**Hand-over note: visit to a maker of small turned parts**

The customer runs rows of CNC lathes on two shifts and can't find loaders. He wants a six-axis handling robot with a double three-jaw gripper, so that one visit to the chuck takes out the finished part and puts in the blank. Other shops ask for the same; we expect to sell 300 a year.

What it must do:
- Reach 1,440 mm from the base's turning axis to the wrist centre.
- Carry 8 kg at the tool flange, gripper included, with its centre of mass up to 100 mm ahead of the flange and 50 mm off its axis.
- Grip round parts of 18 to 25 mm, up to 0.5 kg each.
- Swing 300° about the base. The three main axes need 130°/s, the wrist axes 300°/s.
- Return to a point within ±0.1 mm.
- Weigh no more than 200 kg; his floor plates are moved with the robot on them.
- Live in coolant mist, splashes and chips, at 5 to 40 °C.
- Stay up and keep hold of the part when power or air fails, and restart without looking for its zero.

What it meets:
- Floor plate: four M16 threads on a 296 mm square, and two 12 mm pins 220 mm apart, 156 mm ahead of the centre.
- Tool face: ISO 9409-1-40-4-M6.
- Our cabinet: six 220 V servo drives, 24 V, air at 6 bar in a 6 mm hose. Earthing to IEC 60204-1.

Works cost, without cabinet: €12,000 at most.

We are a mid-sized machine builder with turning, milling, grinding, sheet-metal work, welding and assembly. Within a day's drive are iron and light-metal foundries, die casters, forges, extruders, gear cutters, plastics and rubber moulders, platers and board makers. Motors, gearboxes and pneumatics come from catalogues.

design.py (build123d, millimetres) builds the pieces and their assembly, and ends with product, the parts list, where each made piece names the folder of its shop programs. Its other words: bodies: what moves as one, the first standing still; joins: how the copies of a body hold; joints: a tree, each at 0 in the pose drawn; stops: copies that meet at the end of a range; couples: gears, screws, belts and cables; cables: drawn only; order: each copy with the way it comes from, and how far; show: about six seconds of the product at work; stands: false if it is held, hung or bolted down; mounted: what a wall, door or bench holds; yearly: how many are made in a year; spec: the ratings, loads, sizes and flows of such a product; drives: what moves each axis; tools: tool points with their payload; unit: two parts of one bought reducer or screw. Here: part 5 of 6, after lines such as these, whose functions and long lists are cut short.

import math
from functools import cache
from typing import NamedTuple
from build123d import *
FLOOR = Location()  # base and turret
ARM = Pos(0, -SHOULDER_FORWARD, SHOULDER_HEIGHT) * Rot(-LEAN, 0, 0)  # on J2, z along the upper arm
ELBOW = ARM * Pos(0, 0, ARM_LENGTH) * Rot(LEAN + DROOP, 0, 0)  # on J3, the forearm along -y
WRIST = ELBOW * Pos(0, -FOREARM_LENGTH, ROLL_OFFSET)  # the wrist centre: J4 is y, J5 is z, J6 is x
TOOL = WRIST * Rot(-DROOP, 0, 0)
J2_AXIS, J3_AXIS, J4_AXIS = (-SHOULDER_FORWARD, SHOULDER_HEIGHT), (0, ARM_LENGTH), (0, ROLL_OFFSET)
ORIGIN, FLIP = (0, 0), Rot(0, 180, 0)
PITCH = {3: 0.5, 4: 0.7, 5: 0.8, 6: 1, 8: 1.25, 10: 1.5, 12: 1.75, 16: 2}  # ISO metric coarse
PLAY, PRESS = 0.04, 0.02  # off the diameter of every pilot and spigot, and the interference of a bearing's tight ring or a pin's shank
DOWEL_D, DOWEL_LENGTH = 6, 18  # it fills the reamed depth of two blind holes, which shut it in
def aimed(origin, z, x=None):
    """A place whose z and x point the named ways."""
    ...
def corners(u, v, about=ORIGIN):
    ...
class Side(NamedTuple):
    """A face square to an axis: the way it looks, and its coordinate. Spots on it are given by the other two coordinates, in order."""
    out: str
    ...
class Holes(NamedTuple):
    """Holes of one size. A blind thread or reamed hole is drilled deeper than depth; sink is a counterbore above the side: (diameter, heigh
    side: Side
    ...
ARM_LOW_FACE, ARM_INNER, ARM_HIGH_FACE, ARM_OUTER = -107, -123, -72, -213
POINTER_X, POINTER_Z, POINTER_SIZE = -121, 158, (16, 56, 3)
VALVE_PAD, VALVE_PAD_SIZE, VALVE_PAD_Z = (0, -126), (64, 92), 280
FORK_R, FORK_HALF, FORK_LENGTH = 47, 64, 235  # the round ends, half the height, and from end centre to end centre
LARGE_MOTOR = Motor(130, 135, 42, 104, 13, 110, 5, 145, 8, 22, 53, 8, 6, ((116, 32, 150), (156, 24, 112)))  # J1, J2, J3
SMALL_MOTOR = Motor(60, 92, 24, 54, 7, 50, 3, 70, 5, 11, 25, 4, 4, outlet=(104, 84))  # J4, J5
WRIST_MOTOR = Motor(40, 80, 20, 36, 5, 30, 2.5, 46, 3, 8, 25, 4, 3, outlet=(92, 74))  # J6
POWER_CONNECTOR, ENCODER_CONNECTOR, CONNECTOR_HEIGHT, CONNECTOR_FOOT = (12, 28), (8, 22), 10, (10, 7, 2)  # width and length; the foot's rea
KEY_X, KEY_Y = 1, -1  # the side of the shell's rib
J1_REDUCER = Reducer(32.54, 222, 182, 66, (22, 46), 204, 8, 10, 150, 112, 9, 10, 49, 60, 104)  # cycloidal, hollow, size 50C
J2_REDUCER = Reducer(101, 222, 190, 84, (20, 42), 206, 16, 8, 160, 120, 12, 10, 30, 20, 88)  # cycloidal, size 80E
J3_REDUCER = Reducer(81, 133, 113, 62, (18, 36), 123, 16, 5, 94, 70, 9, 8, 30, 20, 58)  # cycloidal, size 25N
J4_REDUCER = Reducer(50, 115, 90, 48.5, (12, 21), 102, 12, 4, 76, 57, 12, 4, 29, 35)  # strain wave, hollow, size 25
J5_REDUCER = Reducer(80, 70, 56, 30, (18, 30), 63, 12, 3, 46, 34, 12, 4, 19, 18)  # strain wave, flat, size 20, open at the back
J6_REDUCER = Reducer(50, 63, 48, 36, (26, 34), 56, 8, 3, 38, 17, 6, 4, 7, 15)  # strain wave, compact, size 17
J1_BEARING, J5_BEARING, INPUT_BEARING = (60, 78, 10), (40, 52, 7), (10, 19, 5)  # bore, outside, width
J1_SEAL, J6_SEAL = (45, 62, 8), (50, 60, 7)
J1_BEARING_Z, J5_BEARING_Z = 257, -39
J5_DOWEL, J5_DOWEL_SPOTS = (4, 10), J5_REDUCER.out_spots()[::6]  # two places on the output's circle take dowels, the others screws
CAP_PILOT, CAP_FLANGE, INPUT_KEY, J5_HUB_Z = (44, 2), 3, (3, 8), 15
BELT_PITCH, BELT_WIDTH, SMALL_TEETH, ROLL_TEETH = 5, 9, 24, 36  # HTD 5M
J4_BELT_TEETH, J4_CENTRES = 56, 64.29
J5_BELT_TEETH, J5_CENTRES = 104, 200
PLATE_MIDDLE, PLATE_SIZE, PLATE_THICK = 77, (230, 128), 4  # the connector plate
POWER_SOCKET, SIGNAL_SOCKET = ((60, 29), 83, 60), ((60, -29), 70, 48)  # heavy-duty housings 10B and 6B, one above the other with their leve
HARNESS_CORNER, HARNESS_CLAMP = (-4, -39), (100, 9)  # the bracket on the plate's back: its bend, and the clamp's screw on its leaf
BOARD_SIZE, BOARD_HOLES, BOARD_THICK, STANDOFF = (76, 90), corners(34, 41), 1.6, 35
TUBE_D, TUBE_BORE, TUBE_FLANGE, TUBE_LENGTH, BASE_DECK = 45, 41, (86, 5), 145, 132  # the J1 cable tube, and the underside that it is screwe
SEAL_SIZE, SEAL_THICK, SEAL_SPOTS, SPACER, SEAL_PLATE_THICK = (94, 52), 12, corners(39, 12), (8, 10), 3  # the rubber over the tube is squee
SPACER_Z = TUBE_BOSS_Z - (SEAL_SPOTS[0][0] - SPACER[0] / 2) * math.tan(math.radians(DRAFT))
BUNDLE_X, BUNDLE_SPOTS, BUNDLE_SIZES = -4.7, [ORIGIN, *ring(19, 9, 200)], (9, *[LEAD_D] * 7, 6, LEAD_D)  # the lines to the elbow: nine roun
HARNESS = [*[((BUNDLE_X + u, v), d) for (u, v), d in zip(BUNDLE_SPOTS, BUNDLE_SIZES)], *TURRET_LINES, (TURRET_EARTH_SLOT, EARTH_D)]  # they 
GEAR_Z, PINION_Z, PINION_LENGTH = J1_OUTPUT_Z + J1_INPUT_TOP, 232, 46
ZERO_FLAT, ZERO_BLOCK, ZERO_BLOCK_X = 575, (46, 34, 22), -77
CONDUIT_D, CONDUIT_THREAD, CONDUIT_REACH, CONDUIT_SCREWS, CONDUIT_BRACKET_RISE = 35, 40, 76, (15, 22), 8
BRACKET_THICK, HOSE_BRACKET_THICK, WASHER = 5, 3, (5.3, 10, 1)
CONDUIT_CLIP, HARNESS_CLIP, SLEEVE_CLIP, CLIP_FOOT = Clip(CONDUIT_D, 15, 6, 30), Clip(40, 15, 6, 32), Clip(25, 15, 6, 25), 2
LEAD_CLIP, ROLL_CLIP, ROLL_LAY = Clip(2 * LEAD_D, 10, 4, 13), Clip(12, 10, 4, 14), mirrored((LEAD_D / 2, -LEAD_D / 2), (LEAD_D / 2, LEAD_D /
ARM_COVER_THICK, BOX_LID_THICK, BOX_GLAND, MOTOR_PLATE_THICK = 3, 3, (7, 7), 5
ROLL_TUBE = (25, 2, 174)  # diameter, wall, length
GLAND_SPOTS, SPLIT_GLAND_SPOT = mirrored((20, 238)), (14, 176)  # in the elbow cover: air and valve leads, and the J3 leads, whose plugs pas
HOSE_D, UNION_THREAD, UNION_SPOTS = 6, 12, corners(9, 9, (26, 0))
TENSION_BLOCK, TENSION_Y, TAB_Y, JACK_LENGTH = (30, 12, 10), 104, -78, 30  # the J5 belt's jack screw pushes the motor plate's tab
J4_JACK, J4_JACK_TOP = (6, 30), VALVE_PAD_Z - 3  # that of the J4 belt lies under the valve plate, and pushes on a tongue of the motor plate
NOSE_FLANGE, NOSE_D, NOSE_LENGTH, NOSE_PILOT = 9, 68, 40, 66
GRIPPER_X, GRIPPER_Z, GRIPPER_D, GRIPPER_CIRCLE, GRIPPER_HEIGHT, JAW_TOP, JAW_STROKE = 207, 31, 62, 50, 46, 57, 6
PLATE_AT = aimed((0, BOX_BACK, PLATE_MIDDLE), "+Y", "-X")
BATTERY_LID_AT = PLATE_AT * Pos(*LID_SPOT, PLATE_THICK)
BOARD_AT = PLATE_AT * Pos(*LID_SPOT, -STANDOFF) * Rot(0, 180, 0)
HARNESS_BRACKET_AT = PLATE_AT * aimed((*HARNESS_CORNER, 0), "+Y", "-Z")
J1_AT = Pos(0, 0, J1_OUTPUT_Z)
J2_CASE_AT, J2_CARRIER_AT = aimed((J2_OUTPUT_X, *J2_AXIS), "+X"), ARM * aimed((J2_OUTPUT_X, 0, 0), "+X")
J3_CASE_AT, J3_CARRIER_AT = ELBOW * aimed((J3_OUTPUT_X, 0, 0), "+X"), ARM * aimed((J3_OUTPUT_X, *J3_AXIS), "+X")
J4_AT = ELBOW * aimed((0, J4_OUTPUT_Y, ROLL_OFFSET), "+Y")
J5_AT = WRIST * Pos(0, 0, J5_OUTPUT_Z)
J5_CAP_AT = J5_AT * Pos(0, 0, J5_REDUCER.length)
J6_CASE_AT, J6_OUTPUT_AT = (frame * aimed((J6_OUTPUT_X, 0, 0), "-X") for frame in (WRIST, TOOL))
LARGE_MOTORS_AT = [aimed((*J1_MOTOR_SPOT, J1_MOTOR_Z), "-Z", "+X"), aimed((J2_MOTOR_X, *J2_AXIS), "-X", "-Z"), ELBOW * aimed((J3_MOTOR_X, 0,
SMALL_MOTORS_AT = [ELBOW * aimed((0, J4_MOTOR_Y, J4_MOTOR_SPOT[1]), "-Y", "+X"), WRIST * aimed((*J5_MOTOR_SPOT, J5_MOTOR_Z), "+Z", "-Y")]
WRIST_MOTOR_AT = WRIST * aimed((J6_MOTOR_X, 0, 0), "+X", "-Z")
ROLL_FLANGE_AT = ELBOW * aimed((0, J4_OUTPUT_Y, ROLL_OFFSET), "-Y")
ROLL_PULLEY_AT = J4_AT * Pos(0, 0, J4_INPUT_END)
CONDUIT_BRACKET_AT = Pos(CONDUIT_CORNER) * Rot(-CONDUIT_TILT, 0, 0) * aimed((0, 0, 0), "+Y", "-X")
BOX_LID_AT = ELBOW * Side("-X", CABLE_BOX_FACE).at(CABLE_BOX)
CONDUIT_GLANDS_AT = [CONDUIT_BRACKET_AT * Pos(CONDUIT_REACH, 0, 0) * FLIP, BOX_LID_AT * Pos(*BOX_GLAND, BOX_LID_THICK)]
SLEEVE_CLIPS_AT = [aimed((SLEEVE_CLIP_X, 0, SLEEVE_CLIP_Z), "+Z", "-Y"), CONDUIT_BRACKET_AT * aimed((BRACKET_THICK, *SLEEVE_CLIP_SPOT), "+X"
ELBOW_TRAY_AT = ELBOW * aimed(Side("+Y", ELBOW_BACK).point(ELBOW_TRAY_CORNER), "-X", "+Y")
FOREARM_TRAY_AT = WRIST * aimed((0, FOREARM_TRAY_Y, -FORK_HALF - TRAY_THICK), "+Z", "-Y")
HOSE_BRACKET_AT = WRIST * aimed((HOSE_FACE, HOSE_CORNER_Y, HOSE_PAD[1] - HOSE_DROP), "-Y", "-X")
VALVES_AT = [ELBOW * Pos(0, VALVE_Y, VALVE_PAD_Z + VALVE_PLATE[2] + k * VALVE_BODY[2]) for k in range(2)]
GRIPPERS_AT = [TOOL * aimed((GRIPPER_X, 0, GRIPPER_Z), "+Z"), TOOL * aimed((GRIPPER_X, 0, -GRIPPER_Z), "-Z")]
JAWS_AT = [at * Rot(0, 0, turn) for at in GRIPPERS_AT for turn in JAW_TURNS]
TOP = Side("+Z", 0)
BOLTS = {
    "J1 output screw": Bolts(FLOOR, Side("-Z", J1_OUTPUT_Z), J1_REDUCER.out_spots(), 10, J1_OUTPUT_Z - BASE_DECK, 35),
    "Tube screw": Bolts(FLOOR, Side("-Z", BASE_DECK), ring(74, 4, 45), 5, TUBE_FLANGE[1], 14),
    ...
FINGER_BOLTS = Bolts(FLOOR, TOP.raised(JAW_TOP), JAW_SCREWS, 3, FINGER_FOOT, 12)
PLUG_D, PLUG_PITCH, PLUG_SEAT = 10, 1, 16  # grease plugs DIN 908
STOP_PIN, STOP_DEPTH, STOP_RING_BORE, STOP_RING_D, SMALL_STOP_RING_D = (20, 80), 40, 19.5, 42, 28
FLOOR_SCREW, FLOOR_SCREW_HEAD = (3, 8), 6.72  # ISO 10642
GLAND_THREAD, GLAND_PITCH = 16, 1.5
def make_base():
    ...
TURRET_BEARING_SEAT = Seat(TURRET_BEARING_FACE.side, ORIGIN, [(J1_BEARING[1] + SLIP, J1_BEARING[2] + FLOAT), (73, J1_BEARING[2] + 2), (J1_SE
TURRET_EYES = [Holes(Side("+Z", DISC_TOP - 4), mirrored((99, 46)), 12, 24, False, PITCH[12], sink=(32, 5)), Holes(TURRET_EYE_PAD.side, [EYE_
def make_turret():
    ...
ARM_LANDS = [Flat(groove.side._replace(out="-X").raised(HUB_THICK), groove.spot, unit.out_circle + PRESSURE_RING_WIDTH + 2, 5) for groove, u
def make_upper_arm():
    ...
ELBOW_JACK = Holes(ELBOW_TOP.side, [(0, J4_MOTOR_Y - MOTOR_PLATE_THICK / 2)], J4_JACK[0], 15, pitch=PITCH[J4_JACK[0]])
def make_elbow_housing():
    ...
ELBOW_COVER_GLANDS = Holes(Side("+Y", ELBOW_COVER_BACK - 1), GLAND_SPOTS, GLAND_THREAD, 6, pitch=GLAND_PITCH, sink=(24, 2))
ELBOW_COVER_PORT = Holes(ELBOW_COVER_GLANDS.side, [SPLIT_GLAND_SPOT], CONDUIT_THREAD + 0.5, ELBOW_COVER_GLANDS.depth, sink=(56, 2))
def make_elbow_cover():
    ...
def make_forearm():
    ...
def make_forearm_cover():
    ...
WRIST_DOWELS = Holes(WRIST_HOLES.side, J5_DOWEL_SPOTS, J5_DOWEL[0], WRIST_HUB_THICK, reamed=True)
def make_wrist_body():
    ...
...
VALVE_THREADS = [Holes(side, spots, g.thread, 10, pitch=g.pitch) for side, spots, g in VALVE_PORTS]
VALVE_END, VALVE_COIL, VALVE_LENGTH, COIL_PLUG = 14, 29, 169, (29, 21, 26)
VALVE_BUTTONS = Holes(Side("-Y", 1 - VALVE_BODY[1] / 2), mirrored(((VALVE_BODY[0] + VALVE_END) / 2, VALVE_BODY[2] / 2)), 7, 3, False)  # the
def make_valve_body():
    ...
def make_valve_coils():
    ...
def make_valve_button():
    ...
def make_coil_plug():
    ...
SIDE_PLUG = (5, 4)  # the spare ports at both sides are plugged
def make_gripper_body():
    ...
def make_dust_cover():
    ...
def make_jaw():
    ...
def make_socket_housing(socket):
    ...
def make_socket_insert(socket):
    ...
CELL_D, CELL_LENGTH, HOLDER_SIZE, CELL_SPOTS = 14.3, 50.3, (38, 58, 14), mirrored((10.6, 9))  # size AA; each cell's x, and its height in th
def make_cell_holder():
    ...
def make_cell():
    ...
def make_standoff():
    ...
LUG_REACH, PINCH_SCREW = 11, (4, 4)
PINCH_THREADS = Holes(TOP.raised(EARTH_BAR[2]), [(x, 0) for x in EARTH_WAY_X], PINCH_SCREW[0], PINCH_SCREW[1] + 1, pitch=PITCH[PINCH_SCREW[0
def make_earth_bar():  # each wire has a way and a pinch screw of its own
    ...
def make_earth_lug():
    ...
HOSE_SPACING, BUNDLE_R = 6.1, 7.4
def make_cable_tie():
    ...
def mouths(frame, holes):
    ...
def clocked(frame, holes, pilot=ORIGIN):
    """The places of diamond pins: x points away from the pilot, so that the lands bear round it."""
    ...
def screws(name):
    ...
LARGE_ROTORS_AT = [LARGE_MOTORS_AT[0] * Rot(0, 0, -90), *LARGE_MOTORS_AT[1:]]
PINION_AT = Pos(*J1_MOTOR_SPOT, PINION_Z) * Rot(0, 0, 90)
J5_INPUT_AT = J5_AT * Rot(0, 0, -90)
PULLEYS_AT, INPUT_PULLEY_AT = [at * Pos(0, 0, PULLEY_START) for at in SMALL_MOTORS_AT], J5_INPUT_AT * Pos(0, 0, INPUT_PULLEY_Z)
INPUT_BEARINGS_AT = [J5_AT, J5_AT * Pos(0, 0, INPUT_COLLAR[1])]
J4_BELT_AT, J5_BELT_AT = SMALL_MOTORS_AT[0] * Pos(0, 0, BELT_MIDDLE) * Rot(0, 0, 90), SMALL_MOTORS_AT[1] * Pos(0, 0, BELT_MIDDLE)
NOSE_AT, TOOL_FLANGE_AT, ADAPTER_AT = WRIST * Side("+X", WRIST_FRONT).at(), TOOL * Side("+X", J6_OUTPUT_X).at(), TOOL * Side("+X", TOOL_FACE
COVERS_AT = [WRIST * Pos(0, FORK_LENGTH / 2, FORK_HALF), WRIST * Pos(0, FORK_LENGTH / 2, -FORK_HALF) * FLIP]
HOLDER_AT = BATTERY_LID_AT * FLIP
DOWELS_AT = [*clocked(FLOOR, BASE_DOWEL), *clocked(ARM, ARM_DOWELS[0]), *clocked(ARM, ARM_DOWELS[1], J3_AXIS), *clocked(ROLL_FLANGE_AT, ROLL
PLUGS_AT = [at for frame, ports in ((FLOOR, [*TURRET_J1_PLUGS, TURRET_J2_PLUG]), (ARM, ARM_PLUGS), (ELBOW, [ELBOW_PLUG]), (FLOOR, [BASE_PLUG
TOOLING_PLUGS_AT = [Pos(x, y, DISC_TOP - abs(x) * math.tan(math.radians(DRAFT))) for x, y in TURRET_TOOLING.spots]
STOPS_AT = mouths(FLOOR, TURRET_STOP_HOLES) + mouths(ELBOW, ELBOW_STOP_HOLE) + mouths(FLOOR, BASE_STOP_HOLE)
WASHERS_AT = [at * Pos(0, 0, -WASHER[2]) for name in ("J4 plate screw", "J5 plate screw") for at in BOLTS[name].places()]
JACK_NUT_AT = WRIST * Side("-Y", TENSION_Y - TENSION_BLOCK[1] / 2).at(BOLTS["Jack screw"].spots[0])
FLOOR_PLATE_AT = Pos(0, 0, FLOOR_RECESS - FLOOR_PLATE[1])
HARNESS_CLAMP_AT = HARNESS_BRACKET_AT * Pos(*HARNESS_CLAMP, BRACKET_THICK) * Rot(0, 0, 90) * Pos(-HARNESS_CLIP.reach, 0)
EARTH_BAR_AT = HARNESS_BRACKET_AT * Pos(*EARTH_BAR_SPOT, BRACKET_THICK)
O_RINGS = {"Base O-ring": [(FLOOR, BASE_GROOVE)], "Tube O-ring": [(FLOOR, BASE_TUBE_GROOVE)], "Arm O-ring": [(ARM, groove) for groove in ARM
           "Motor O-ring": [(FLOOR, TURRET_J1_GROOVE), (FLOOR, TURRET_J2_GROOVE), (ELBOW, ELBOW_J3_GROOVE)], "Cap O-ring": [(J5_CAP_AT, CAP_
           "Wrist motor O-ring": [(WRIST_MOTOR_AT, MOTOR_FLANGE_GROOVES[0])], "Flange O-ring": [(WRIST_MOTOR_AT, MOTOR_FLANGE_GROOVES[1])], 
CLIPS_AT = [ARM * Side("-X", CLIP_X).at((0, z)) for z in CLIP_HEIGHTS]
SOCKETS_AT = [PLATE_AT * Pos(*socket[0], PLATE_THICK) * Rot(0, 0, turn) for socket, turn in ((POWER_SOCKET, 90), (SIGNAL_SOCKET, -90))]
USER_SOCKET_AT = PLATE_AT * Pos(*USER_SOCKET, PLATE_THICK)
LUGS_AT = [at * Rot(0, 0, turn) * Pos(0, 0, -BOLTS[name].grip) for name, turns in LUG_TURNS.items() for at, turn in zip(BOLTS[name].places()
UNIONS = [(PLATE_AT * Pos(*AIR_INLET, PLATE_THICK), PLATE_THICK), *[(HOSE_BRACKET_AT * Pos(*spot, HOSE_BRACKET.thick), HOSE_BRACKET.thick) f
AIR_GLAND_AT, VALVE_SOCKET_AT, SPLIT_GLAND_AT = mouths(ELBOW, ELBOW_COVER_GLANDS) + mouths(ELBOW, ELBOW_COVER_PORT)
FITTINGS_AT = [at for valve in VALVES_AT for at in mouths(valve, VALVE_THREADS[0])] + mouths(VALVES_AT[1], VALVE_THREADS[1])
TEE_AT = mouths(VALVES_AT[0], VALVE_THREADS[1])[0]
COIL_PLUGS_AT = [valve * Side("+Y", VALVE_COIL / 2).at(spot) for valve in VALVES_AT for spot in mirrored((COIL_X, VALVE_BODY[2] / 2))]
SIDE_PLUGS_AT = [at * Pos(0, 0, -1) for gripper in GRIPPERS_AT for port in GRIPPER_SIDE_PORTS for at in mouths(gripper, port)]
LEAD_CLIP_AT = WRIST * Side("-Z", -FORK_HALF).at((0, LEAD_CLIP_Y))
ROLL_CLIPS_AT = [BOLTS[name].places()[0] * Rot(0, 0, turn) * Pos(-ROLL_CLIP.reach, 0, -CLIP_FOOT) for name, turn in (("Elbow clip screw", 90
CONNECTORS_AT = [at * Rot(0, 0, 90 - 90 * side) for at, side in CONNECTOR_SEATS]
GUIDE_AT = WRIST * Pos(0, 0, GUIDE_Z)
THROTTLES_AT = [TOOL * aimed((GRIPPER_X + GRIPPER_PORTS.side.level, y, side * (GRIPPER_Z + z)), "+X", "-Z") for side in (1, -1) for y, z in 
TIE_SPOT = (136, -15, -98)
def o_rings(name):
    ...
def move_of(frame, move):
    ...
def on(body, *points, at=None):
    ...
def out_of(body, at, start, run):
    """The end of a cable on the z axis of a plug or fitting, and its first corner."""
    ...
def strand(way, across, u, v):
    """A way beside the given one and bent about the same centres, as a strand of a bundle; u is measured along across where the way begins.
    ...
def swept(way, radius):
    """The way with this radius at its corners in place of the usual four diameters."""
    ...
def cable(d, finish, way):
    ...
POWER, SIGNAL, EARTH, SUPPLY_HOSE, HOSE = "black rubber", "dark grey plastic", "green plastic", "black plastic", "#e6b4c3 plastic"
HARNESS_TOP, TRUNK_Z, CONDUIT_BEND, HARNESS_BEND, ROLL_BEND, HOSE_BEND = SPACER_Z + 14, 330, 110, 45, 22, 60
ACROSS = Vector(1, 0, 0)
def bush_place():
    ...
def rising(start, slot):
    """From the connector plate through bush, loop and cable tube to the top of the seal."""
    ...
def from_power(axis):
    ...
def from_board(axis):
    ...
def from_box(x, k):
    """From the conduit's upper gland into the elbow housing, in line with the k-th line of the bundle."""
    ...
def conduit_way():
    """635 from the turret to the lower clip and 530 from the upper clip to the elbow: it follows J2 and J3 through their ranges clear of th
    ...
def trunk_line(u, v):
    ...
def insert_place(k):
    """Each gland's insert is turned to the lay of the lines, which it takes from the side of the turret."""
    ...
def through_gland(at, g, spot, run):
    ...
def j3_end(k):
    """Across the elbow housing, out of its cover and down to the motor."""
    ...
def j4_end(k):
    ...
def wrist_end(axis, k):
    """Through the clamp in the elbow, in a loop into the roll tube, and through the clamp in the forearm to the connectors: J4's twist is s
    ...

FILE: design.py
def arm_cables():
    """What rises through the cable tube as one bundle, and goes on inside the conduit to the elbow."""
    first, *between, last = conduit_way()
    ends = [on(corner[0], (0, 0, CONDUIT_GLAND.height - 4), at=at) for corner, at in zip((first, last), CONDUIT_GLANDS_AT)]
    air_end = (from_box(-56, 8) + on("elbow", (-52, -134, 205), (-20, -70, GLAND_SPOTS[0][1])) + through_gland(AIR_GLAND_AT, CABLE_GLAND, ORIGIN, 26)[1:]
               + on("elbow", (-76, 66, 222), (-76, -10, 232), (-42, -28, 292)) + out_of("elbow", TEE_AT * TEE_ENDS[0], COLLAR, 21)[::-1])
    user_end = from_box(-44, 9) + on("elbow", (-40, -138, 182), (-36, -138, 226), (20, -70, GLAND_SPOTS[1][1])) + on("elbow", (0, 0, -USER_PLUG.length), at=VALVE_SOCKET_AT)
    lines = [(POWER, from_power(3), j3_end(0)), (POWER, from_power(4), j4_end(0)), (POWER, from_power(5), wrist_end(5, 0)), (POWER, from_power(6), wrist_end(6, 0)),
             (SIGNAL, from_board(3), j3_end(1)), (SIGNAL, from_board(4), j4_end(1)), (SIGNAL, from_board(5), wrist_end(5, 1)), (SIGNAL, from_board(6), wrist_end(6, 1)),
             (SUPPLY_HOSE, out_of("base", UNIONS[0][0], -UNION.length - COLLAR, -24), air_end), (SIGNAL, out_of("base", USER_SOCKET_AT, -USER_PLUG.length, -24), user_end)]
    return [cable(CONDUIT_D, "black plastic", ends[0] + between + ends[1]),
            *[cable(d, finish, rising(start, slot) + trunk_line(*spot) + end) for (finish, start, end), (slot, d), spot in zip(lines, HARNESS, BUNDLE_SPOTS)]]


def valve_lines():
    """The air from the tee to the upper valve, and the leads of the four coils."""
    cables = [cable(HOSE_D, SUPPLY_HOSE, out_of("elbow", TEE_AT * TEE_ENDS[1], COLLAR, 21) + on("elbow", (40, -26, 288), (0, -22, 290)) + out_of("elbow", FITTINGS_AT[4], FITTING.height + COLLAR, 24)[::-1])]
    back = ELBOW_COVER_GLANDS.side.level + USER_PLUG.height + VALVE_PLUG_LENGTH
    for n, plug in enumerate(COIL_PLUGS_AT):
        side, step = 2 * (n % 2) - 1, 4 * (n // 2)
        x, z = GLAND_SPOTS[1][0] + 2 * side, GLAND_SPOTS[1][1] + step - 2
        way = on("elbow", (x, back, z), (x, back + 16 - step, z), (14 + 32 * side, back + 16 - step, 222 + step), (70 * side, 50 - step, 226 + step), (70 * side, -10, 244 + step))
        cables.append(cable(3, POWER, way + out_of("elbow", plug, COIL_PLUG[2] + 6, 12 + step)[::-1]))
    return cables


def gripper_hoses():
    """From the valves in a loop to the unions on the forearm, and from there to the throttles in a sag under the wrist, long enough for J5 and a full turn of J6 each way."""
    loop = on("elbow", (-22, -180, 304), (-95, -213, 301), (-150, -265, 290), (-152, -330, 256)) + on("forearm", (-108, 312, 10), (-76, 302, -10))
    under = (on("forearm", (-62, 190, -38), (-56, 176, -146), (-42, 196, -300)) + on("wrist", (48, 86, -256), (86, -36, -114))
             + on("tool", *[(TIE_SPOT[0] + along, *TIE_SPOT[1:]) for along in (-16, 14)]))
    fans = [[(172, -40, -76), (222, -46, -12)], [(190, -48, -82), (236, -36, -26)], [(198, -46, -94), (236, -36, -98)], [(196, -42, -122), (236, -22, -122)]]
    cables = []
    for fitting, (union, _), (u, v), fan, throttle in zip(FITTINGS_AT, UNIONS[1:], corners(HOSE_SPACING / 2, HOSE_SPACING / 2), fans[::-1], THROTTLES_AT[::-1]):
        upper = out_of("elbow", fitting, FITTING.height + COLLAR, 16) + strand(loop, Vector(*move_of(ELBOW, (0, 0, 1))), u, v)[:-1] + out_of("forearm", union, -UNION.length - COLLAR, -24)[::-1]
        lower = out_of("forearm", union, UNION.height + COLLAR, 16) + strand(under, ACROSS, -u, -v) + on("tool", *fan) + out_of("tool", throttle * THROTTLE_END, COLLAR, 20)[::-1]
        cables += [cable(HOSE_D, HOSE, swept(way, HOSE_BEND)) for way in (upper, lower)]
    return cables


if __name__ == "__main__":
    assembly = Compound(children=[
        FLOOR * make_base(),  # Base-1
        FLOOR * make_turret(),  # Turret-1
        ARM * make_upper_arm(),  # Upper arm-1
        ELBOW * make_elbow_housing(),  # Elbow housing-1
        ELBOW * make_elbow_cover(),  # Elbow cover-1
        WRIST * make_forearm(),  # Forearm-1
        *[at * make_forearm_cover() for at in COVERS_AT],  # Forearm cover
        WRIST * make_wrist_body(),  # Wrist body-1
        NOSE_AT * make_wrist_nose(),  # Wrist nose-1
        TOOL_FLANGE_AT * make_tool_flange(),  # Tool flange-1
        ADAPTER_AT * make_adapter(),  # Adapter-1
        TOOL * make_gripper_bracket(),  # Gripper bracket-1
        *[at * Pos(0, 0, JAW_TOP) * make_finger() for at in JAWS_AT],  # Finger
        Pos(0, 0, BASE_DECK) * make_cable_tube(),  # Cable tube-1
        Pos(0, 0, GEAR_Z) * make_centre_gear(),  # Centre gear-1
        PINION_AT * make_pinion(),  # Pinion-1
        ROLL_FLANGE_AT * make_roll_flange(),  # Roll flange-1
        ROLL_FLANGE_AT * Pos(0, 0, ROLL_TUBE_END) * FLIP * make_roll_tube(),  # Roll tube-1
        ROLL_PULLEY_AT * make_roll_pulley(),  # Roll pulley-1
        WRIST * Pos(0, 0, JOURNAL_Z) * make_journal(),  # Journal-1
        J5_INPUT_AT * make_input_shaft(),  # Input shaft-1
        J5_CAP_AT * make_bearing_cap(),  # Bearing cap-1
        WRIST_MOTOR_AT * make_motor_flange(),  # Motor flange-1
        Pos(ZERO_BLOCK_X, J2_AXIS[0], ZERO_FLAT) * make_zero_block(),  # Zero block-1
        ARM * aimed((POINTER_X, 0, POINTER_Z), "+X") * make_pointer(),  # Pointer-1
        WRIST * Pos(0, TENSION_Y, FORK_HALF) * make_tension_block(),  # Tension block-1
        PLATE_AT * make_connector_plate(),  # Connector plate-1
        BATTERY_LID_AT * make_battery_lid(),  # Battery lid-1
        BOARD_AT * make_encoder_board(),  # Encoder board-1
        ARM * aimed((ARM_OUTER, 0, 0), "-X", "-Y") * make_arm_cover(),  # Arm cover-1
        ARM * ARM_LANDS[0].side.at() * make_j2_pressure_ring(),  # J2 pressure ring-1
        ARM * ARM_LANDS[1].side.at(J3_AXIS) * make_j3_pressure_ring(),  # J3 pressure ring-1
        BOX_LID_AT * make_box_lid(),  # Box lid-1
        ELBOW * Pos(*VALVE_PAD, VALVE_PAD_Z) * make_valve_plate(),  # Valve plate-1
        SMALL_MOTORS_AT[0] * make_j4_motor_plate(),  # J4 motor plate-1
        SMALL_MOTORS_AT[1] * make_j5_motor_plate(),  # J5 motor plate-1
        CONDUIT_BRACKET_AT * Pos(0, CONDUIT_BRACKET_RISE) * make_conduit_bracket(),  # Conduit bracket-1
        HOSE_BRACKET_AT * make_hose_bracket(),  # Hose bracket-1
        HARNESS_BRACKET_AT * make_harness_bracket(),  # Harness bracket-1
        FLOOR_PLATE_AT * make_floor_plate(),  # Floor plate-1
        Pos(0, 0, SPACER_Z + (SPACER[1] - SEAL_THICK) / 2) * make_harness_seal(),  # Harness seal-1
        Pos(0, 0, SPACER_Z + SPACER[1]) * make_seal_plate(),  # Seal plate-1

        Pos(0, 0, BASE_DECK + TUBE_LENGTH) * make_tube_liner(),  # Tube liner-1
        bush_place() * make_harness_bush(),  # Harness bush-1
        ELBOW_TRAY_AT * make_elbow_tray(),  # Elbow tray-1
        FOREARM_TRAY_AT * make_forearm_tray(),  # Forearm tray-1
        GUIDE_AT * make_lead_guide(),  # Lead guide-1
        J5_AT * Pos(0, 0, -BOLTS["J5 output screw"].grip) * make_j5_pressure_ring(),  # J5 pressure ring-1
        *[at * make_motor_frame(LARGE_MOTOR) for at in LARGE_MOTORS_AT],  # Large motor frame
        *[at * make_motor_stator(LARGE_MOTOR) for at in LARGE_MOTORS_AT],  # Large motor stator
        *[at * make_motor_rotor(LARGE_MOTOR) for at in LARGE_ROTORS_AT],  # Large motor rotor
        *[at * make_motor_bearings(LARGE_MOTOR) for at in LARGE_MOTORS_AT],  # Large motor bearings
        *[at * make_motor_brake(LARGE_MOTOR) for at in LARGE_MOTORS_AT],  # Large motor brake
        *[at * make_motor_encoder(LARGE_MOTOR) for at in LARGE_MOTORS_AT],  # Large motor encoder
        *[at * make_motor_plugs(LARGE_MOTOR) for at in LARGE_MOTORS_AT],  # Large motor plugs
        *[at * make_motor_frame(SMALL_MOTOR) for at in SMALL_MOTORS_AT],  # Small motor frame
        *[at * make_motor_stator(SMALL_MOTOR) for at in SMALL_MOTORS_AT],  # Small motor stator
        *[at * make_motor_rotor(SMALL_MOTOR) for at in SMALL_MOTORS_AT],  # Small motor rotor
        *[at * make_motor_bearings(SMALL_MOTOR) for at in SMALL_MOTORS_AT],  # Small motor bearings
        *[at * make_motor_brake(SMALL_MOTOR) for at in SMALL_MOTORS_AT],  # Small motor brake
        *[at * make_motor_encoder(SMALL_MOTOR) for at in SMALL_MOTORS_AT],  # Small motor encoder
        WRIST_MOTOR_AT * make_motor_frame(WRIST_MOTOR),  # Wrist motor frame-1
        WRIST_MOTOR_AT * make_motor_stator(WRIST_MOTOR),  # Wrist motor stator-1
        WRIST_MOTOR_AT * make_motor_rotor(WRIST_MOTOR),  # Wrist motor rotor-1
        WRIST_MOTOR_AT * make_motor_bearings(WRIST_MOTOR),  # Wrist motor bearings-1
        WRIST_MOTOR_AT * make_motor_brake(WRIST_MOTOR),  # Wrist motor brake-1
        WRIST_MOTOR_AT * make_motor_encoder(WRIST_MOTOR),  # Wrist motor encoder-1
        J1_AT * make_cycloid_case(J1_REDUCER),  # J1 reducer case-1
        J1_AT * make_cycloid_bearings(J1_REDUCER),  # J1 reducer bearings-1
        J1_AT * make_cycloid_seal(J1_REDUCER),  # J1 reducer seal-1
        J1_AT * make_case_ring(J1_REDUCER),  # J1 reducer O-ring-1
        J1_AT * make_cycloid_carrier(J1_REDUCER),  # J1 reducer carrier-1
        J1_AT * make_cycloid_discs(J1_REDUCER),  # J1 reducer discs-1
        J1_AT * make_cycloid_cranks(J1_REDUCER),  # J1 reducer cranks-1
        J1_AT * make_j1_input(),  # J1 reducer input-1
        J2_CASE_AT * make_cycloid_case(J2_REDUCER),  # J2 reducer case-1
        J2_CASE_AT * make_cycloid_bearings(J2_REDUCER),  # J2 reducer bearings-1
        J2_CASE_AT * make_cycloid_seal(J2_REDUCER),  # J2 reducer seal-1
        J2_CASE_AT * make_case_ring(J2_REDUCER),  # J2 reducer O-ring-1
        J2_CARRIER_AT * make_cycloid_carrier(J2_REDUCER),  # J2 reducer carrier-1
        J2_CARRIER_AT * make_cycloid_discs(J2_REDUCER),  # J2 reducer discs-1
        J2_CARRIER_AT * make_cycloid_cranks(J2_REDUCER),  # J2 reducer cranks-1
        LARGE_MOTORS_AT[1] * make_input_gear(),  # J2 reducer input-1
        J3_CASE_AT * make_cycloid_case(J3_REDUCER),  # J3 reducer case-1
        J3_CASE_AT * make_cycloid_bearings(J3_REDUCER),  # J3 reducer bearings-1
        J3_CASE_AT * make_cycloid_seal(J3_REDUCER),  # J3 reducer seal-1
        J3_CASE_AT * make_case_ring(J3_REDUCER),  # J3 reducer O-ring-1
        J3_CARRIER_AT * make_cycloid_carrier(J3_REDUCER),  # J3 reducer carrier-1
        J3_CARRIER_AT * make_cycloid_discs(J3_REDUCER),  # J3 reducer discs-1
        J3_CARRIER_AT * make_cycloid_cranks(J3_REDUCER),  # J3 reducer cranks-1
        LARGE_MOTORS_AT[2] * make_input_gear(),  # J3 reducer input-1
        J4_AT * make_wave_housing(J4_REDUCER),  # J4 reducer housing-1
        J4_AT * make_wave_rollers(J4_REDUCER),  # J4 reducer rollers-1
        J4_AT * make_wave_output(J4_REDUCER),  # J4 reducer output-1
        J4_AT * make_wave_input(J4_REDUCER),  # J4 reducer input-1
        J5_AT * make_wave_housing(J5_REDUCER),  # J5 reducer housing-1
        J5_AT * make_wave_rollers(J5_REDUCER),  # J5 reducer rollers-1
        J5_AT * make_wave_output(J5_REDUCER),  # J5 reducer output-1
        J5_INPUT_AT * make_wave_input(J5_REDUCER),  # J5 reducer input-1
        J6_CASE_AT * make_wave_housing(J6_REDUCER),  # J6 reducer housing-1
        J6_CASE_AT * make_wave_rollers(J6_REDUCER),  # J6 reducer rollers-1
        J6_CASE_AT * make_case_ring(J6_REDUCER),  # J6 reducer O-ring-1
        J6_OUTPUT_AT * make_wave_output(J6_REDUCER),  # J6 reducer output-1
        J6_CASE_AT * Rot(0, 0, 90) * make_wave_input(J6_REDUCER),  # J6 reducer input-1
        *[at * make_pulley(MOTOR_PULLEY) for at in PULLEYS_AT],  # Pulley
        *[at * MOTOR_PULLEY.screw_at * make_set_screw(*SET_SCREW) for at in PULLEYS_AT],  # Pulley set screw
        INPUT_PULLEY_AT * make_pulley(INPUT_PULLEY),  # Input pulley-1
        INPUT_PULLEY_AT * INPUT_PULLEY.screw_at * make_set_screw(*SET_SCREW),  # Input pulley set screw-1
        *[J5_INPUT_AT * Pos(INPUT_KEYWAYS[0].side.level, 0, z) * make_key() for z in INPUT_KEYS_Z],  # Key
        J5_AT * Pos(0, 0, INPUT_BEARING[2]) * make_spacer(INPUT_BEARING[0] + 0.1, INPUT_COLLAR_D, J5_HUB_Z - INPUT_BEARING[2]),  # Input spacer-1
        *[at * make_inner_ring(INPUT_BEARING) for at in INPUT_BEARINGS_AT],  # Input bearing inner ring
        *[at * make_outer_ring(INPUT_BEARING) for at in INPUT_BEARINGS_AT],  # Input bearing outer ring
        ELBOW * Pos(*ELBOW_JACK.spots[0], J4_JACK_TOP) * make_set_screw(*J4_JACK),  # J4 jack screw-1
        J4_BELT_AT * make_belt(J4_BELT_TEETH, ROLL_TEETH, J4_CENTRES),  # J4 belt-1
        J5_BELT_AT * make_belt(J5_BELT_TEETH, SMALL_TEETH, J5_CENTRES),  # J5 belt-1
        Pos(0, 0, J1_BEARING_Z) * make_inner_ring(J1_BEARING),  # J1 bearing inner ring-1
        Pos(0, 0, J1_BEARING_Z) * make_outer_ring(J1_BEARING),  # J1 bearing outer ring-1
        WRIST * Pos(0, 0, J5_BEARING_Z) * make_inner_ring(J5_BEARING),  # J5 bearing inner ring-1
        WRIST * Pos(0, 0, J5_BEARING_Z) * make_outer_ring(J5_BEARING),  # J5 bearing outer ring-1
        Pos(0, 0, J1_BEARING_Z + TURRET_BEARING_SEAT.steps[2][1]) * FLIP * make_lip_seal(J1_SEAL),  # J1 seal-1
        NOSE_AT * Pos(0, 0, NOSE_LENGTH) * FLIP * make_lip_seal(J6_SEAL),  # J6 seal-1
        *[at * o_ring for at, o_ring in o_rings("Base O-ring")],  # Base O-ring
        *[at * o_ring for at, o_ring in o_rings("Tube O-ring")],  # Tube O-ring
        *[at * o_ring for at, o_ring in o_rings("Arm O-ring")],  # Arm O-ring
        *[at * o_ring for at, o_ring in o_rings("Motor O-ring")],  # Motor O-ring
        *[at * o_ring for at, o_ring in o_rings("Cap O-ring")],  # Cap O-ring
        *[at * o_ring for at, o_ring in o_rings("Wrist motor O-ring")],  # Wrist motor O-ring
        *[at * o_ring for at, o_ring in o_rings("Flange O-ring")],  # Flange O-ring
        *[at * o_ring for at, o_ring in o_rings("Tool O-ring")],  # Tool O-ring
        *[at * make_diamond_pin(DOWEL_D, DOWEL_LENGTH) for at in DOWELS_AT],  # Dowel
        *[at * make_diamond_pin(*J5_DOWEL) for at in clocked(WRIST, WRIST_DOWELS)],  # J5 dowel
        PINION_AT * FLIP * make_end_washer(),  # End washer-1
        *[at * make_grease_plug() for at in PLUGS_AT],  # Grease plug
        *[at * make_tooling_plug() for at in TOOLING_PLUGS_AT],  # Tooling plug
        *[at * make_eye_bolt() for eyes in TURRET_EYES for at in mouths(FLOOR, eyes)],  # Eye bolt
        *[at * Pos(0, 0, -STOP_DEPTH) * make_stop_pin() for at in STOPS_AT],  # Stop pin
        STOPS_AT[-1] * make_stop_ring(SMALL_STOP_RING_D),  # Small stop ring-1
        *[at * make_stop_ring(STOP_RING_D) for at in STOPS_AT[:-1]],  # Stop ring
        *[at * make_washer() for at in WASHERS_AT],  # Slot washer
        JACK_NUT_AT * make_nut(JACK_NUT),  # Jack nut-1
        HARNESS_BRACKET_AT * Side("-Z", 0).at(HARNESS_CLAMP) * make_nut(CLAMP_NUT),  # Harness clamp nut-1
        *[Pos(*spot, SPACER_Z) * make_spacer(4.3, *SPACER) for spot in SEAL_SPOTS],  # Spacer
        ROLL_FLANGE_AT * Pos(0, 0, ROLL_TUBE_END - ROLL_TUBE[2]) * FLIP * make_tube_bush(),  # Tube bush-1
        *[at * make_clip(CONDUIT_CLIP) for at in CLIPS_AT],  # Conduit clip
        HARNESS_CLAMP_AT * make_clip(HARNESS_CLIP),  # Harness clip-1
        FLOOR * make_harness_sleeve(),  # Harness sleeve-1
        *[at * make_clip(SLEEVE_CLIP) for at in SLEEVE_CLIPS_AT],  # Sleeve clip
        *[at * make_clip(ROLL_CLIP) for at in ROLL_CLIPS_AT],  # Roll clip
        GUIDE_AT * Pos(0, 0, -GUIDE_DEPTH) * make_guide_insert(),  # Lead guide insert-1
        *[at * make_gland(CONDUIT_GLAND) for at in CONDUIT_GLANDS_AT],  # Conduit gland
        *[insert_place(k) * make_insert(CONDUIT_GLAND) for k in range(2)],  # Conduit gland insert
        *[at * Pos(0, 0, -wall) * make_locknut(CONDUIT_GLAND) for at, wall in zip([*CONDUIT_GLANDS_AT, SPLIT_GLAND_AT], (BRACKET_THICK, BOX_LID_THICK, ELBOW_COVER_PORT.depth))],  # Conduit locknut
        AIR_GLAND_AT * make_gland(CABLE_GLAND),  # Cable gland-1
        SPLIT_GLAND_AT * make_gland(SPLIT_GLAND),  # Split gland-1
        SPLIT_GLAND_AT * Pos(0, 0, SPLIT_GLAND.height - 4) * make_insert(SPLIT_GLAND),  # Split gland insert-1
        LEAD_CLIP_AT * make_clip(LEAD_CLIP),  # Lead clip-1
        *[at * make_lead_connector(POWER_CONNECTOR, KEY_X) for at in CONNECTORS_AT[0:4:2]],  # Power connector
        *[at * make_lead_connector(ENCODER_CONNECTOR, KEY_X) for at in CONNECTORS_AT[1:4:2]],  # Encoder connector
        CONNECTORS_AT[4] * make_lead_connector(POWER_CONNECTOR, KEY_Y),  # J6 power connector-1
        CONNECTORS_AT[5] * make_lead_connector(ENCODER_CONNECTOR, KEY_Y),  # J6 encoder connector-1
        SOCKETS_AT[0] * make_socket_housing(POWER_SOCKET),  # Power socket housing-1
        SOCKETS_AT[0] * make_socket_insert(POWER_SOCKET),  # Power socket insert-1
        SOCKETS_AT[1] * make_socket_housing(SIGNAL_SOCKET),  # Signal socket housing-1
        SOCKETS_AT[1] * make_socket_insert(SIGNAL_SOCKET),  # Signal socket insert-1
        USER_SOCKET_AT * make_panel_socket(),  # User socket-1
        VALVE_SOCKET_AT * make_panel_socket(),  # Valve socket-1
        VALVE_SOCKET_AT * Pos(0, 0, USER_PLUG.height) * make_valve_plug(),  # Valve plug-1
        USER_SOCKET_AT * Pos(0, 0, -PLATE_THICK) * make_locknut(USER_PLUG),  # User socket nut-1
        *[at * make_earth_lug() for at in LUGS_AT],  # Earth lug
        EARTH_BAR_AT * make_earth_bar(),  # Earth bar-1
        *[at * make_set_screw(*PINCH_SCREW) for at in mouths(EARTH_BAR_AT, PINCH_THREADS)],  # Earth bar pinch screw
        *[BOARD_AT * Pos(*spot, -STANDOFF) * make_standoff() for spot in BOARD_HOLES],  # Standoff
        HOLDER_AT * make_cell_holder(),  # Cell holder-1
        *[HOLDER_AT * aimed((x, -CELL_LENGTH / 2, z), "+Y") * make_cell() for x, z in CELL_SPOTS],  # Cell
        *[at * make_gland(UNION) for at, _ in UNIONS],  # Union
        *[at * end * make_collar() for at, _ in UNIONS for end in UNION_ENDS],  # Union collar
        *[at * Pos(0, 0, -wall) * make_locknut(UNION) for at, wall in UNIONS],  # Union nut
        *[at * make_valve_body() for at in VALVES_AT],  # Valve body
        *[at * make_valve_coils() for at in VALVES_AT],  # Valve coils
        *[at * make_valve_button() for valve in VALVES_AT for at in mouths(valve, VALVE_BUTTONS)],  # Valve button
        *[at * make_coil_plug() for at in COIL_PLUGS_AT],  # Coil plug
        *[at * make_gland(FITTING) for at in FITTINGS_AT],  # Fitting
        *[at * Pos(0, 0, FITTING.height) * make_collar() for at in FITTINGS_AT],  # Fitting collar
        TEE_AT * make_tee(),  # Tee-1
        *[TEE_AT * end * make_collar() for end in TEE_ENDS],  # Tee collar
        *[at * make_gland(SILENCER) for valve in VALVES_AT for at in mouths(valve, VALVE_THREADS[2])],  # Silencer
        *[at * make_gripper_body() for at in GRIPPERS_AT],  # Gripper body
        *[at * make_dust_cover() for at in GRIPPERS_AT],  # Gripper dust cover
        *[at * make_jaw() for at in JAWS_AT],  # Gripper jaw
        *[at * make_set_screw(*SIDE_PLUG) for at in SIDE_PLUGS_AT],  # Gripper port plug
        *[at * make_throttle() for at in THROTTLES_AT],  # Throttle
        *[at * make_throttle_knob() for at in THROTTLES_AT],  # Throttle knob
        *[at * THROTTLE_END * make_collar() for at in THROTTLES_AT],  # Throttle collar
        TOOL * aimed(TIE_SPOT, "+X") * make_cable_tie(),  # Cable tie-1
        *[jaw * at * make_screw(FINGER_BOLTS.size, FINGER_BOLTS.length) for jaw in JAWS_AT for at in FINGER_BOLTS.places()],  # Finger screw
        *[at * make_floor_screw() for at in mouths(FLOOR_PLATE_AT, FLOOR_PLATE_HOLES)],  # Floor screw
        *[at * screw for at, screw in screws("J1 output screw")],  # J1 output screw
        *[at * screw for at, screw in screws("Tube screw")],  # Tube screw
        *[at * screw for at, screw in screws("Plate screw")],  # Plate screw
        *[at * screw for at, screw in screws("Socket screw")],  # Socket screw
        *[at * screw for at, screw in screws("Earth screw")],  # Earth screw
        *[at * screw for at, screw in screws("Base earth screw")],  # Base earth screw
        *[at * screw for at, screw in screws("Harness bracket screw")],  # Harness bracket screw
        *[at * screw for at, screw in screws("Harness clamp screw")],  # Harness clamp screw
        *[at * screw for at, screw in screws("Earth bar screw")],  # Earth bar screw
        *[at * screw for at, screw in screws("Turret earth screw")],  # Turret earth screw
        *[at * screw for at, screw in screws("Turret clip screw")],  # Turret clip screw
        *[at * screw for at, screw in screws("Bracket clip screw")],  # Bracket clip screw
        *[at * screw for at, screw in screws("Harness seal screw")],  # Harness seal screw
        *[at * screw for at, screw in screws("Battery lid screw")],  # Battery lid screw
        *[at * screw for at, screw in screws("Holder screw")],  # Holder screw
        *[at * screw for at, screw in screws("Standoff screw")],  # Standoff screw
        *[at * screw for at, screw in screws("Board screw")],  # Board screw
        *[at * screw for at, screw in screws("J1 case screw")],  # J1 case screw
        *[at * screw for at, screw in screws("Gear screw")],  # Gear screw
        *[at * screw for at, screw in screws("Pinion screw")],  # Pinion screw
        *[at * screw for at, screw in screws("J1 motor screw")],  # J1 motor screw
        *[at * screw for at, screw in screws("J2 case screw")],  # J2 case screw
        *[at * screw for at, screw in screws("J2 motor screw")],  # J2 motor screw
        *[at * screw for at, screw in screws("J2 input screw")],  # J2 input screw
        *[at * screw for at, screw in screws("Zero block screw")],  # Zero block screw
        *[at * screw for at, screw in screws("Conduit bracket screw")],  # Conduit bracket screw
        *[at * screw for at, screw in screws("J2 output screw")],  # J2 output screw
        *[at * screw for at, screw in screws("J3 output screw")],  # J3 output screw
        *[at * screw for at, screw in screws("Arm cover screw")],  # Arm cover screw
        *[at * screw for at, screw in screws("Clip screw")],  # Clip screw
        *[at * screw for at, screw in screws("Arm earth screw")],  # Arm earth screw
        *[at * screw for at, screw in screws("Pointer screw")],  # Pointer screw
        *[at * screw for at, screw in screws("J3 case screw")],  # J3 case screw
        *[at * screw for at, screw in screws("J3 motor screw")],  # J3 motor screw
        *[at * screw for at, screw in screws("J3 input screw")],  # J3 input screw
        *[at * screw for at, screw in screws("Box lid screw")],  # Box lid screw
        *[at * screw for at, screw in screws("J4 case screw")],  # J4 case screw
        *[at * screw for at, screw in screws("Roll pulley screw")],  # Roll pulley screw
        *[at * screw for at, screw in screws("J4 motor screw")],  # J4 motor screw
        *[at * screw for at, screw in screws("J4 plate screw")],  # J4 plate screw
        *[at * screw for at, screw in screws("Elbow tray screw")],  # Elbow tray screw
        *[at * screw for at, screw in screws("Elbow clip screw")],  # Elbow clip screw
        *[at * screw for at, screw in screws("Elbow connector screw")],  # Elbow connector screw
        *[at * screw for at, screw in screws("Elbow cover screw")],  # Elbow cover screw
        *[at * screw for at, screw in screws("Valve plate screw")],  # Valve plate screw
        *[at * screw for at, screw in screws("Valve screw")],  # Valve screw
        *[at * screw for at, screw in screws("J4 output screw")],  # J4 output screw
        *[at * screw for at, screw in screws("Forearm screw")],  # Forearm screw
        *[at * screw for at, screw in screws("J5 case screw")],  # J5 case screw
        *[at * screw for at, screw in screws("Journal screw")],  # Journal screw
        *[at * screw for at, screw in screws("Lead clip screw")],  # Lead clip screw
        *[at * screw for at, screw in screws("Forearm tray screw")],  # Forearm tray screw
        *[at * screw for at, screw in screws("Forearm clip screw")],  # Forearm clip screw
        *[at * screw for at, screw in screws("Forearm connector screw")],  # Forearm connector screw
        *[at * screw for at, screw in screws("J5 motor screw")],  # J5 motor screw
        *[at * screw for at, screw in screws("J5 plate screw")],  # J5 plate screw
        *[at * screw for at, screw in screws("Tension block screw")],  # Tension block screw
        *[at * make_jack_screw() for at in BOLTS["Jack screw"].places()],  # Jack screw
        *[at * screw for at, screw in screws("Top cover screw")],  # Top cover screw
        *[at * screw for at, screw in screws("Bottom cover screw")],  # Bottom cover screw
        *[at * screw for at, screw in screws("Hose bracket screw")],  # Hose bracket screw
        *[at * screw for at, screw in screws("J5 output screw")],  # J5 output screw
        *[at * screw for at, screw in screws("Nose screw")],  # Nose screw
        *[at * screw for at, screw in screws("J6 case screw")],  # J6 case screw
        *[at * screw for at, screw in screws("J6 motor screw")],  # J6 motor screw
        *[at * screw for at, screw in screws("J6 input screw")],  # J6 input screw
        *[at * screw for at, screw in screws("J6 output screw")],  # J6 output screw
        *[at * screw for at, screw in screws("Adapter screw")],  # Adapter screw
        *[at * screw for at, screw in screws("Bracket screw")],  # Bracket screw
        *[at * screw for at, screw in screws("Upper gripper screw")],  # Upper gripper screw
        *[at * screw for at, screw in screws("Lower gripper screw")],  # Lower gripper screw
    ])


# ---------------------------------------------------------------- the product
BLUE, BLACK_ALUMINIUM = "#62a8dc paint", "#17181a paint"
IRON, CAST_ALUMINIUM, ALUMINIUM, SHEET_ALUMINIUM, STEEL, MILD_STEEL, GEAR_STEEL = "ductile iron", "aluminium A356", "aluminium 6061-T6", "aluminium 5052-H32", "steel C45", "mild steel S235", "case-hardening steel 16MnCr5"
# The foundry delivers the aluminium castings solution treated and aged (T6); their screw joints are worked out to hold even in metal as cast.
MADE = {
    "Base": (IRON, BLUE), "Turret": (IRON, BLUE), "Upper arm": (CAST_ALUMINIUM, BLUE), "Elbow housing": (CAST_ALUMINIUM, BLUE), "Elbow cover": (CAST_ALUMINIUM, BLUE),
    "Forearm": (CAST_ALUMINIUM, BLUE), "Forearm cover": (CAST_ALUMINIUM, BLUE), "Wrist body": (CAST_ALUMINIUM, BLUE), "Wrist nose": (ALUMINIUM, BLUE),
    "Tool flange": (STEEL, "nickel"), "Adapter": (ALUMINIUM, BLACK_ALUMINIUM), "Gripper bracket": (ALUMINIUM, BLACK_ALUMINIUM), "Finger": (STEEL, "nickel"),
    "Cable tube": (STEEL, "chrome"), "Centre gear": (GEAR_STEEL, "steel"), "Pinion": (GEAR_STEEL, "steel"), "Roll flange": (STEEL, "blackened steel"), "Roll tube": (ALUMINIUM, "aluminium"),
    "Roll pulley": (ALUMINIUM, "aluminium"), "Journal": (STEEL, "blackened steel"), "Motor flange": (ALUMINIUM, "aluminium"), "Zero block": (ALUMINIUM, BLUE), "Pointer": (MILD_STEEL, "zinc steel"),
    "Tension block": (ALUMINIUM, "aluminium"), "Connector plate": (MILD_STEEL, "zinc steel"), "Battery lid": (MILD_STEEL, "zinc steel"), "Encoder board": ("FR4", "green plastic"),
    "Arm cover": (SHEET_ALUMINIUM, BLUE), "Box lid": (SHEET_ALUMINIUM, BLUE), "Valve plate": (SHEET_ALUMINIUM, "aluminium"), "J4 motor plate": (MILD_STEEL, "zinc steel"),
    "J5 motor plate": (MILD_STEEL, "zinc steel"), "Conduit bracket": (MILD_STEEL, BLUE), "Hose bracket": (MILD_STEEL, "zinc steel"),
    "Harness bracket": (MILD_STEEL, "zinc steel"), "Floor plate": (SHEET_ALUMINIUM, "aluminium"), "Harness seal": ("rubber NBR", "black rubber"), "Seal plate": (MILD_STEEL, "zinc steel"),
    "J2 pressure ring": (STEEL, "blackened steel"), "J3 pressure ring": (STEEL, "blackened steel"), "Input shaft": (STEEL, "steel"), "Bearing cap": (STEEL, "blackened steel"),
    "Tube liner": ("acetal (POM)", "white plastic"), "Harness bush": ("rubber NBR", "black rubber"), "Elbow tray": (MILD_STEEL, "zinc steel"), "Forearm tray": (MILD_STEEL, "zinc steel"),
    "Lead guide": (ALUMINIUM, "aluminium"), "J5 pressure ring": (STEEL, "blackened steel"),
}


def tapped(*groups):
    return [{"male": False, "d": h.d, "pitch": h.pitch, "from": list(h.side.point(spot)), "to": list(h.side.raised(-h.depth).point(spot))} for h in groups for spot in h.spots]


def stud(d, pitch, length):
    return [{"male": True, "d": d, "pitch": pitch, "from": [0, 0, 0], "to": [0, 0, -length]}]


def nut(g):
    return tapped(Holes(TOP, [ORIGIN], g.thread, 4 + g.thread // 20, pitch=g.pitch))


def bought(description, parts):
    """The pieces of one unit as sold: name: (material, finish, grams, threads)."""
    return {name: {"bought": description, "material": material, "finish": finish, "grams": grams, **({"threads": threads[0]} if threads and threads[0] else {})}
            for name, (material, finish, grams, *threads) in parts.items()}

def servo(name, description, grams, threads=None):
    parts = [("frame", "aluminium", "black paint"), ("stator", "electrical steel and copper", "copper"), ("rotor", "steel", "steel"), ("bearings", "steel", "steel"),
             ("brake", "steel", "blackened steel"), ("encoder", "plastic", "green plastic"), ("plugs", "aluminium", "#23281f paint")]
    return bought(f"AC servo motor {description}, with shaft seal and 17 bit absolute encoder",
                  {f"{name} motor {part}": (material, finish, mass, threads if part == "rotor" else None) for (part, material, finish), mass in zip(parts, grams)})


def cycloidal(name, u, description, grams, input_threads=None):
    parts = [("case", "steel", "blackened steel", None), ("bearings", "steel", "steel", None), ("seal", "rubber", "black rubber", None), ("carrier", "steel", "steel", tapped(output_threads(u))),
             ("discs", "steel", "steel", None), ("cranks", "steel", "steel", None), ("input", "steel", "steel", input_threads), ("O-ring", "rubber NBR", "black rubber", None)]
    return bought(f"cycloidal reducer {description}", {f"{name} reducer {part}": (material, finish, mass, threads) for (part, material, finish, threads), mass in zip(parts, grams)})


def strain_wave(name, u, description, grams, input_threads=None):
    parts = [("housing", "steel", "blackened steel", None), ("rollers", "steel", "steel", None), ("output", "steel", "steel", tapped(output_threads(u))), ("input", "steel", "steel", input_threads),
             ("O-ring", "rubber NBR", "black rubber", None)]
    return bought(f"strain wave reducer {description}", {f"{name} reducer {part}": (material, finish, mass, threads) for (part, material, finish, threads), mass in zip(parts, grams)})


def timing_pulley(name, p, kind, grams):
    return bought(f"timing pulley HTD 5M, 24 teeth, 9 mm belt, {kind}, bore {p.bore}, keyway",
                  {name: ("aluminium", "aluminium", grams, tapped(p.thread)), f"{name} set screw": ("steel", "blackened steel", 0.4, stud(p.thread.d, p.thread.pitch, SET_SCREW[1]))})


def threaded(g, material, finish, grams):
    return material, finish, grams, stud(g.thread, g.pitch, g.length)


RELEASE_RING = ("pom", "#2a48b8 plastic", 0.3)
PAINTED_SCREWS = ("Forearm screw", "Nose screw", "Zero block screw", "Arm cover screw", "Box lid screw", "Top cover screw", "Bottom cover screw")
PIECES = {
    **{name: {"folder": name.lower().replace(" ", "_"), "material": material, "finish": finish} for name, (material, finish) in MADE.items()},
    **servo("Large", "130 mm, 220 V, 1.5 kW, 7.2 N m, 3000 rpm at most, 24 V brake of 16 N m", (2400, 2800, 1750, 250, 1100, 150, 150), tapped(SHAFT_THREADS[LARGE_MOTOR])),
    **servo("Small", "60 mm, 220 V, 200 W, 0.64 N m, 5000 rpm at most, 24 V brake of 1.3 N m, flying leads", (360, 430, 290, 30, 220, 25)),
    **servo("Wrist", "40 mm, 220 V, 100 W, 0.32 N m, 5000 rpm at most, 24 V brake of 0.35 N m, flying leads", (135, 170, 130, 10, 80, 10), tapped(SHAFT_THREADS[WRIST_MOTOR])),
    **cycloidal("J1", J1_REDUCER, "size 50C, hollow, 32.54 to 1, 490 N m", (4300, 560, 20, 3500, 2100, 610, 760, 2), tapped(J1_INPUT_THREADS)),
    **cycloidal("J2", J2_REDUCER, "size 80E, 101 to 1, 784 N m", (4300, 600, 20, 4500, 2400, 1050, 270, 2)),
    **cycloidal("J3", J3_REDUCER, "size 25N, 81 to 1, 245 N m", (1050, 320, 15, 1300, 650, 290, 270, 1)),
    **strain_wave("J4", J4_REDUCER, "size 25, hollow unit, 50 to 1, 39 N m", (980, 18, 360, 330), tapped(J4_INPUT_THREADS)),
    **strain_wave("J5", J5_REDUCER, "size 20, flat open unit, keyed wave generator, greased for life, 80 to 1, 24 N m", (320, 11, 128, 62)),
    **strain_wave("J6", J6_REDUCER, "size 17, compact unit, greased for life, 50 to 1, 11 N m", (262, 9, 102, 50, 0.5)),
    **timing_pulley("Pulley", MOTOR_PULLEY, "with hub", 39), **timing_pulley("Input pulley", INPUT_PULLEY, "without hub", 31),
    **bought("parallel key DIN 6885 A, 3 x 3 x 8", {"Key": ("steel", "steel", 0.5)}),
    **bought("steel spacer sleeve 10.1 x 13 x 10", {"Input spacer": ("steel", "steel", 4)}),
    **bought("ball bearing 6800, 10 x 19 x 5, sealed", {"Input bearing inner ring": ("steel", "steel", 2), "Input bearing outer ring": ("steel", "steel", 3.5)}),
    "J4 jack screw": {"bought": f"ISO4026 M{J4_JACK[0]}x{J4_JACK[1]}"},
    **{f"{axis} belt": {"bought": f"timing belt HTD 5M, 9 wide, endless, {teeth * BELT_PITCH} long", "material": "rubber", "finish": "black rubber", "grams": round(teeth * 0.155), "flexible": True}
       for axis, teeth in (("J4", J4_BELT_TEETH), ("J5", J5_BELT_TEETH))},
    **bought("thin section bearing 60 x 78 x 10, radial", {"J1 bearing inner ring": ("steel", "steel", 40), "J1 bearing outer ring": ("steel", "steel", 70)}),
    **bought("thin section bearing 40 x 52 x 7, radial, sealed", {"J5 bearing inner ring": ("steel", "steel", 12), "J5 bearing outer ring": ("steel", "steel", 22)}),
    **bought("rotary shaft seal 45 x 62 x 8, type A, FKM", {"J1 seal": ("rubber", "black rubber", 25)}),
    **bought("rotary shaft seal 50 x 60 x 7, type A, FKM", {"J6 seal": ("rubber", "black rubber", 14)}),
    **{name: {"bought": f"ORING {grooves[0][1].bore}x{grooves[0][1].cord}"} for name, grooves in O_RINGS.items()},
    **{name: {"bought": f"diamond locating pin {d} x {length}, hardened and ground, shank {d + PRESS:g}, head {2 * spigot(d):g}", "material": "steel", "finish": "steel", "grams": grams}
       for name, (d, length), grams in (("Dowel", (DOWEL_D, DOWEL_LENGTH), 3), ("J5 dowel", J5_DOWEL, 0.8))},
    **bought("shaft end washer 6.6 x 30 x 3", {"End washer": ("steel", "blackened steel", 16)}),
    **bought("screw plug DIN 908 M10 x 1, with sealing coat", {"Grease plug": ("steel", "zinc steel", 8, stud(PLUG_D, PLUG_PITCH, PLUG_LENGTH))}),
    **bought("push-in sealing plug for an 8 mm bore, oil-proof", {"Tooling plug": ("rubber NBR", "black rubber", 0.9)}),
    **bought("lifting eye with an M12 shank, 340 kg", {"Eye bolt": ("forged steel C15E", "zinc steel", 163, stud(12, PITCH[12], EYE_LENGTH))}),
    **bought(f"grooved pin {STOP_PIN[0]} x {STOP_PIN[1]}, half-length reverse taper grooves, soft steel, ISO 8741", {"Stop pin": ("steel", "steel", 195)}),
    **bought("polyurethane ring 19.5 x 28 x 40, 90 Shore A", {"Small stop ring": ("polyurethane rubber", "black rubber", 15)}),
    **bought("polyurethane ring 19.5 x 42 x 40, 90 Shore A", {"Stop ring": ("polyurethane rubber", "black rubber", 52)}),
    **bought("aluminium round spacer M4 x 10, plain, outside 8", {"Spacer": ("aluminium", "aluminium", 1)}),
    **bought("flanged nylon end bush for a 21 mm bore, 18 clear", {"Tube bush": ("pa66", "black plastic", 2)}),
    "Slot washer": {"bought": "ISO7089 M5"}, "Jack nut": {"bought": "ISO4035 M4"}, "Harness clamp nut": {"bought": "ISO4032 M6"},
    "Floor screw": {"bought": f"ISO10642 M{FLOOR_SCREW[0]}x{FLOOR_SCREW[1]}"},
    **{name: {"bought": f"rubber-lined clamp for {c.d} mm, band {c.width} wide, one M{c.screw} screw", "material": "steel", "finish": "zinc steel", "grams": grams}
       for name, c, grams in (("Conduit clip", CONDUIT_CLIP, 24), ("Harness clip", HARNESS_CLIP, 27), ("Sleeve clip", SLEEVE_CLIP, 18), ("Roll clip", ROLL_CLIP, 4.5), ("Lead clip", LEAD_CLIP, 4))},
    **bought("self-closing wrap-around cable sleeve, heavy polyester weave, for bundles of 21 mm, cut to length", {"Harness sleeve": ("polyester fabric", "black fabric", 30)}),
    **bought("slit sealing insert 24 x 10, with two holes for 5 mm leads", {"Lead guide insert": ("rubber NBR", "black rubber", 4.5)}),
    **{name: {"bought": f"{kind}, latched plug and socket with a screw foot, 6 crimped poles, keying {key}", "material": "pa66", "finish": finish, "grams": grams}
       for kind, finish, grams, names in (("power connector 250 V 5 A, 12 wide", "black plastic", 4, ("Power connector", "J6 power connector")),
                                          ("signal connector 50 V 1 A, 8 wide, screened", "light grey plastic", 2.5, ("Encoder connector", "J6 encoder connector"))) for name, key in zip(names, "XY")},
    **bought("split cable gland M40 x 1.5, in two halves, with a slit insert for leads of 9 and 5 mm", {
        "Split gland": threaded(SPLIT_GLAND, "pa6", "black plastic", 36), "Split gland insert": ("rubber NBR", "black rubber", 8)}),
    **bought("conduit gland M40 x 1.5 for 35 mm corrugated conduit, with strain relief and a slit insert of eleven holes", {
        "Conduit gland": threaded(CONDUIT_GLAND, "pa6", "black plastic", 32), "Conduit gland insert": ("rubber NBR", "black rubber", 10)}),
    **bought("locknut M40 x 1.5", {"Conduit locknut": ("brass", "nickel", 28, nut(CONDUIT_GLAND))}),
    **bought("black nylon gland with an M16 x 1.5 thread, for leads of 4.5 to 10 mm", {"Cable gland": threaded(CABLE_GLAND, "pa6", "black plastic", 7)}),
    **bought("heavy-duty bulkhead connector size 10B with one lever, 42 keyed crimp contacts and an earth terminal, inlet for 220 V and the brakes' 24 V", {"Power socket housing": ("aluminium", "grey paint", 90), "Power socket insert": ("pc", "light grey plastic", 80)}),
    **bought("heavy-duty bulkhead connector size 6B with one lever, 24 keyed crimp contacts and a screen terminal", {"Signal socket housing": ("aluminium", "grey paint", 75), "Signal socket insert": ("pc", "light grey plastic", 55)}),
    **bought("circular panel connector M12, 5 poles, keyed, inlet for 24 V", {"User socket": threaded(USER_PLUG, "brass", "nickel", 20)}),
    **bought("circular panel connector M12, 5 poles, keyed, outlet for 24 V", {"Valve socket": ("brass", "nickel", 20, stud(GLAND_THREAD, GLAND_PITCH, USER_PLUG.length) + tapped(COUPLING))}),
    **bought("moulded circular plug M12, 5 poles, keyed, split into four leads", {"Valve plug": ("pur", "black plastic", 12, stud(COUPLING.d, COUPLING.pitch, 8))}),
    **bought("locknut M16 x 1.5", {"User socket nut": ("brass", "nickel", 4, nut(USER_PLUG))}),
    **bought("ring terminal M4, 2.5 mm2", {"Earth lug": ("copper", "tin", 0.5)}),
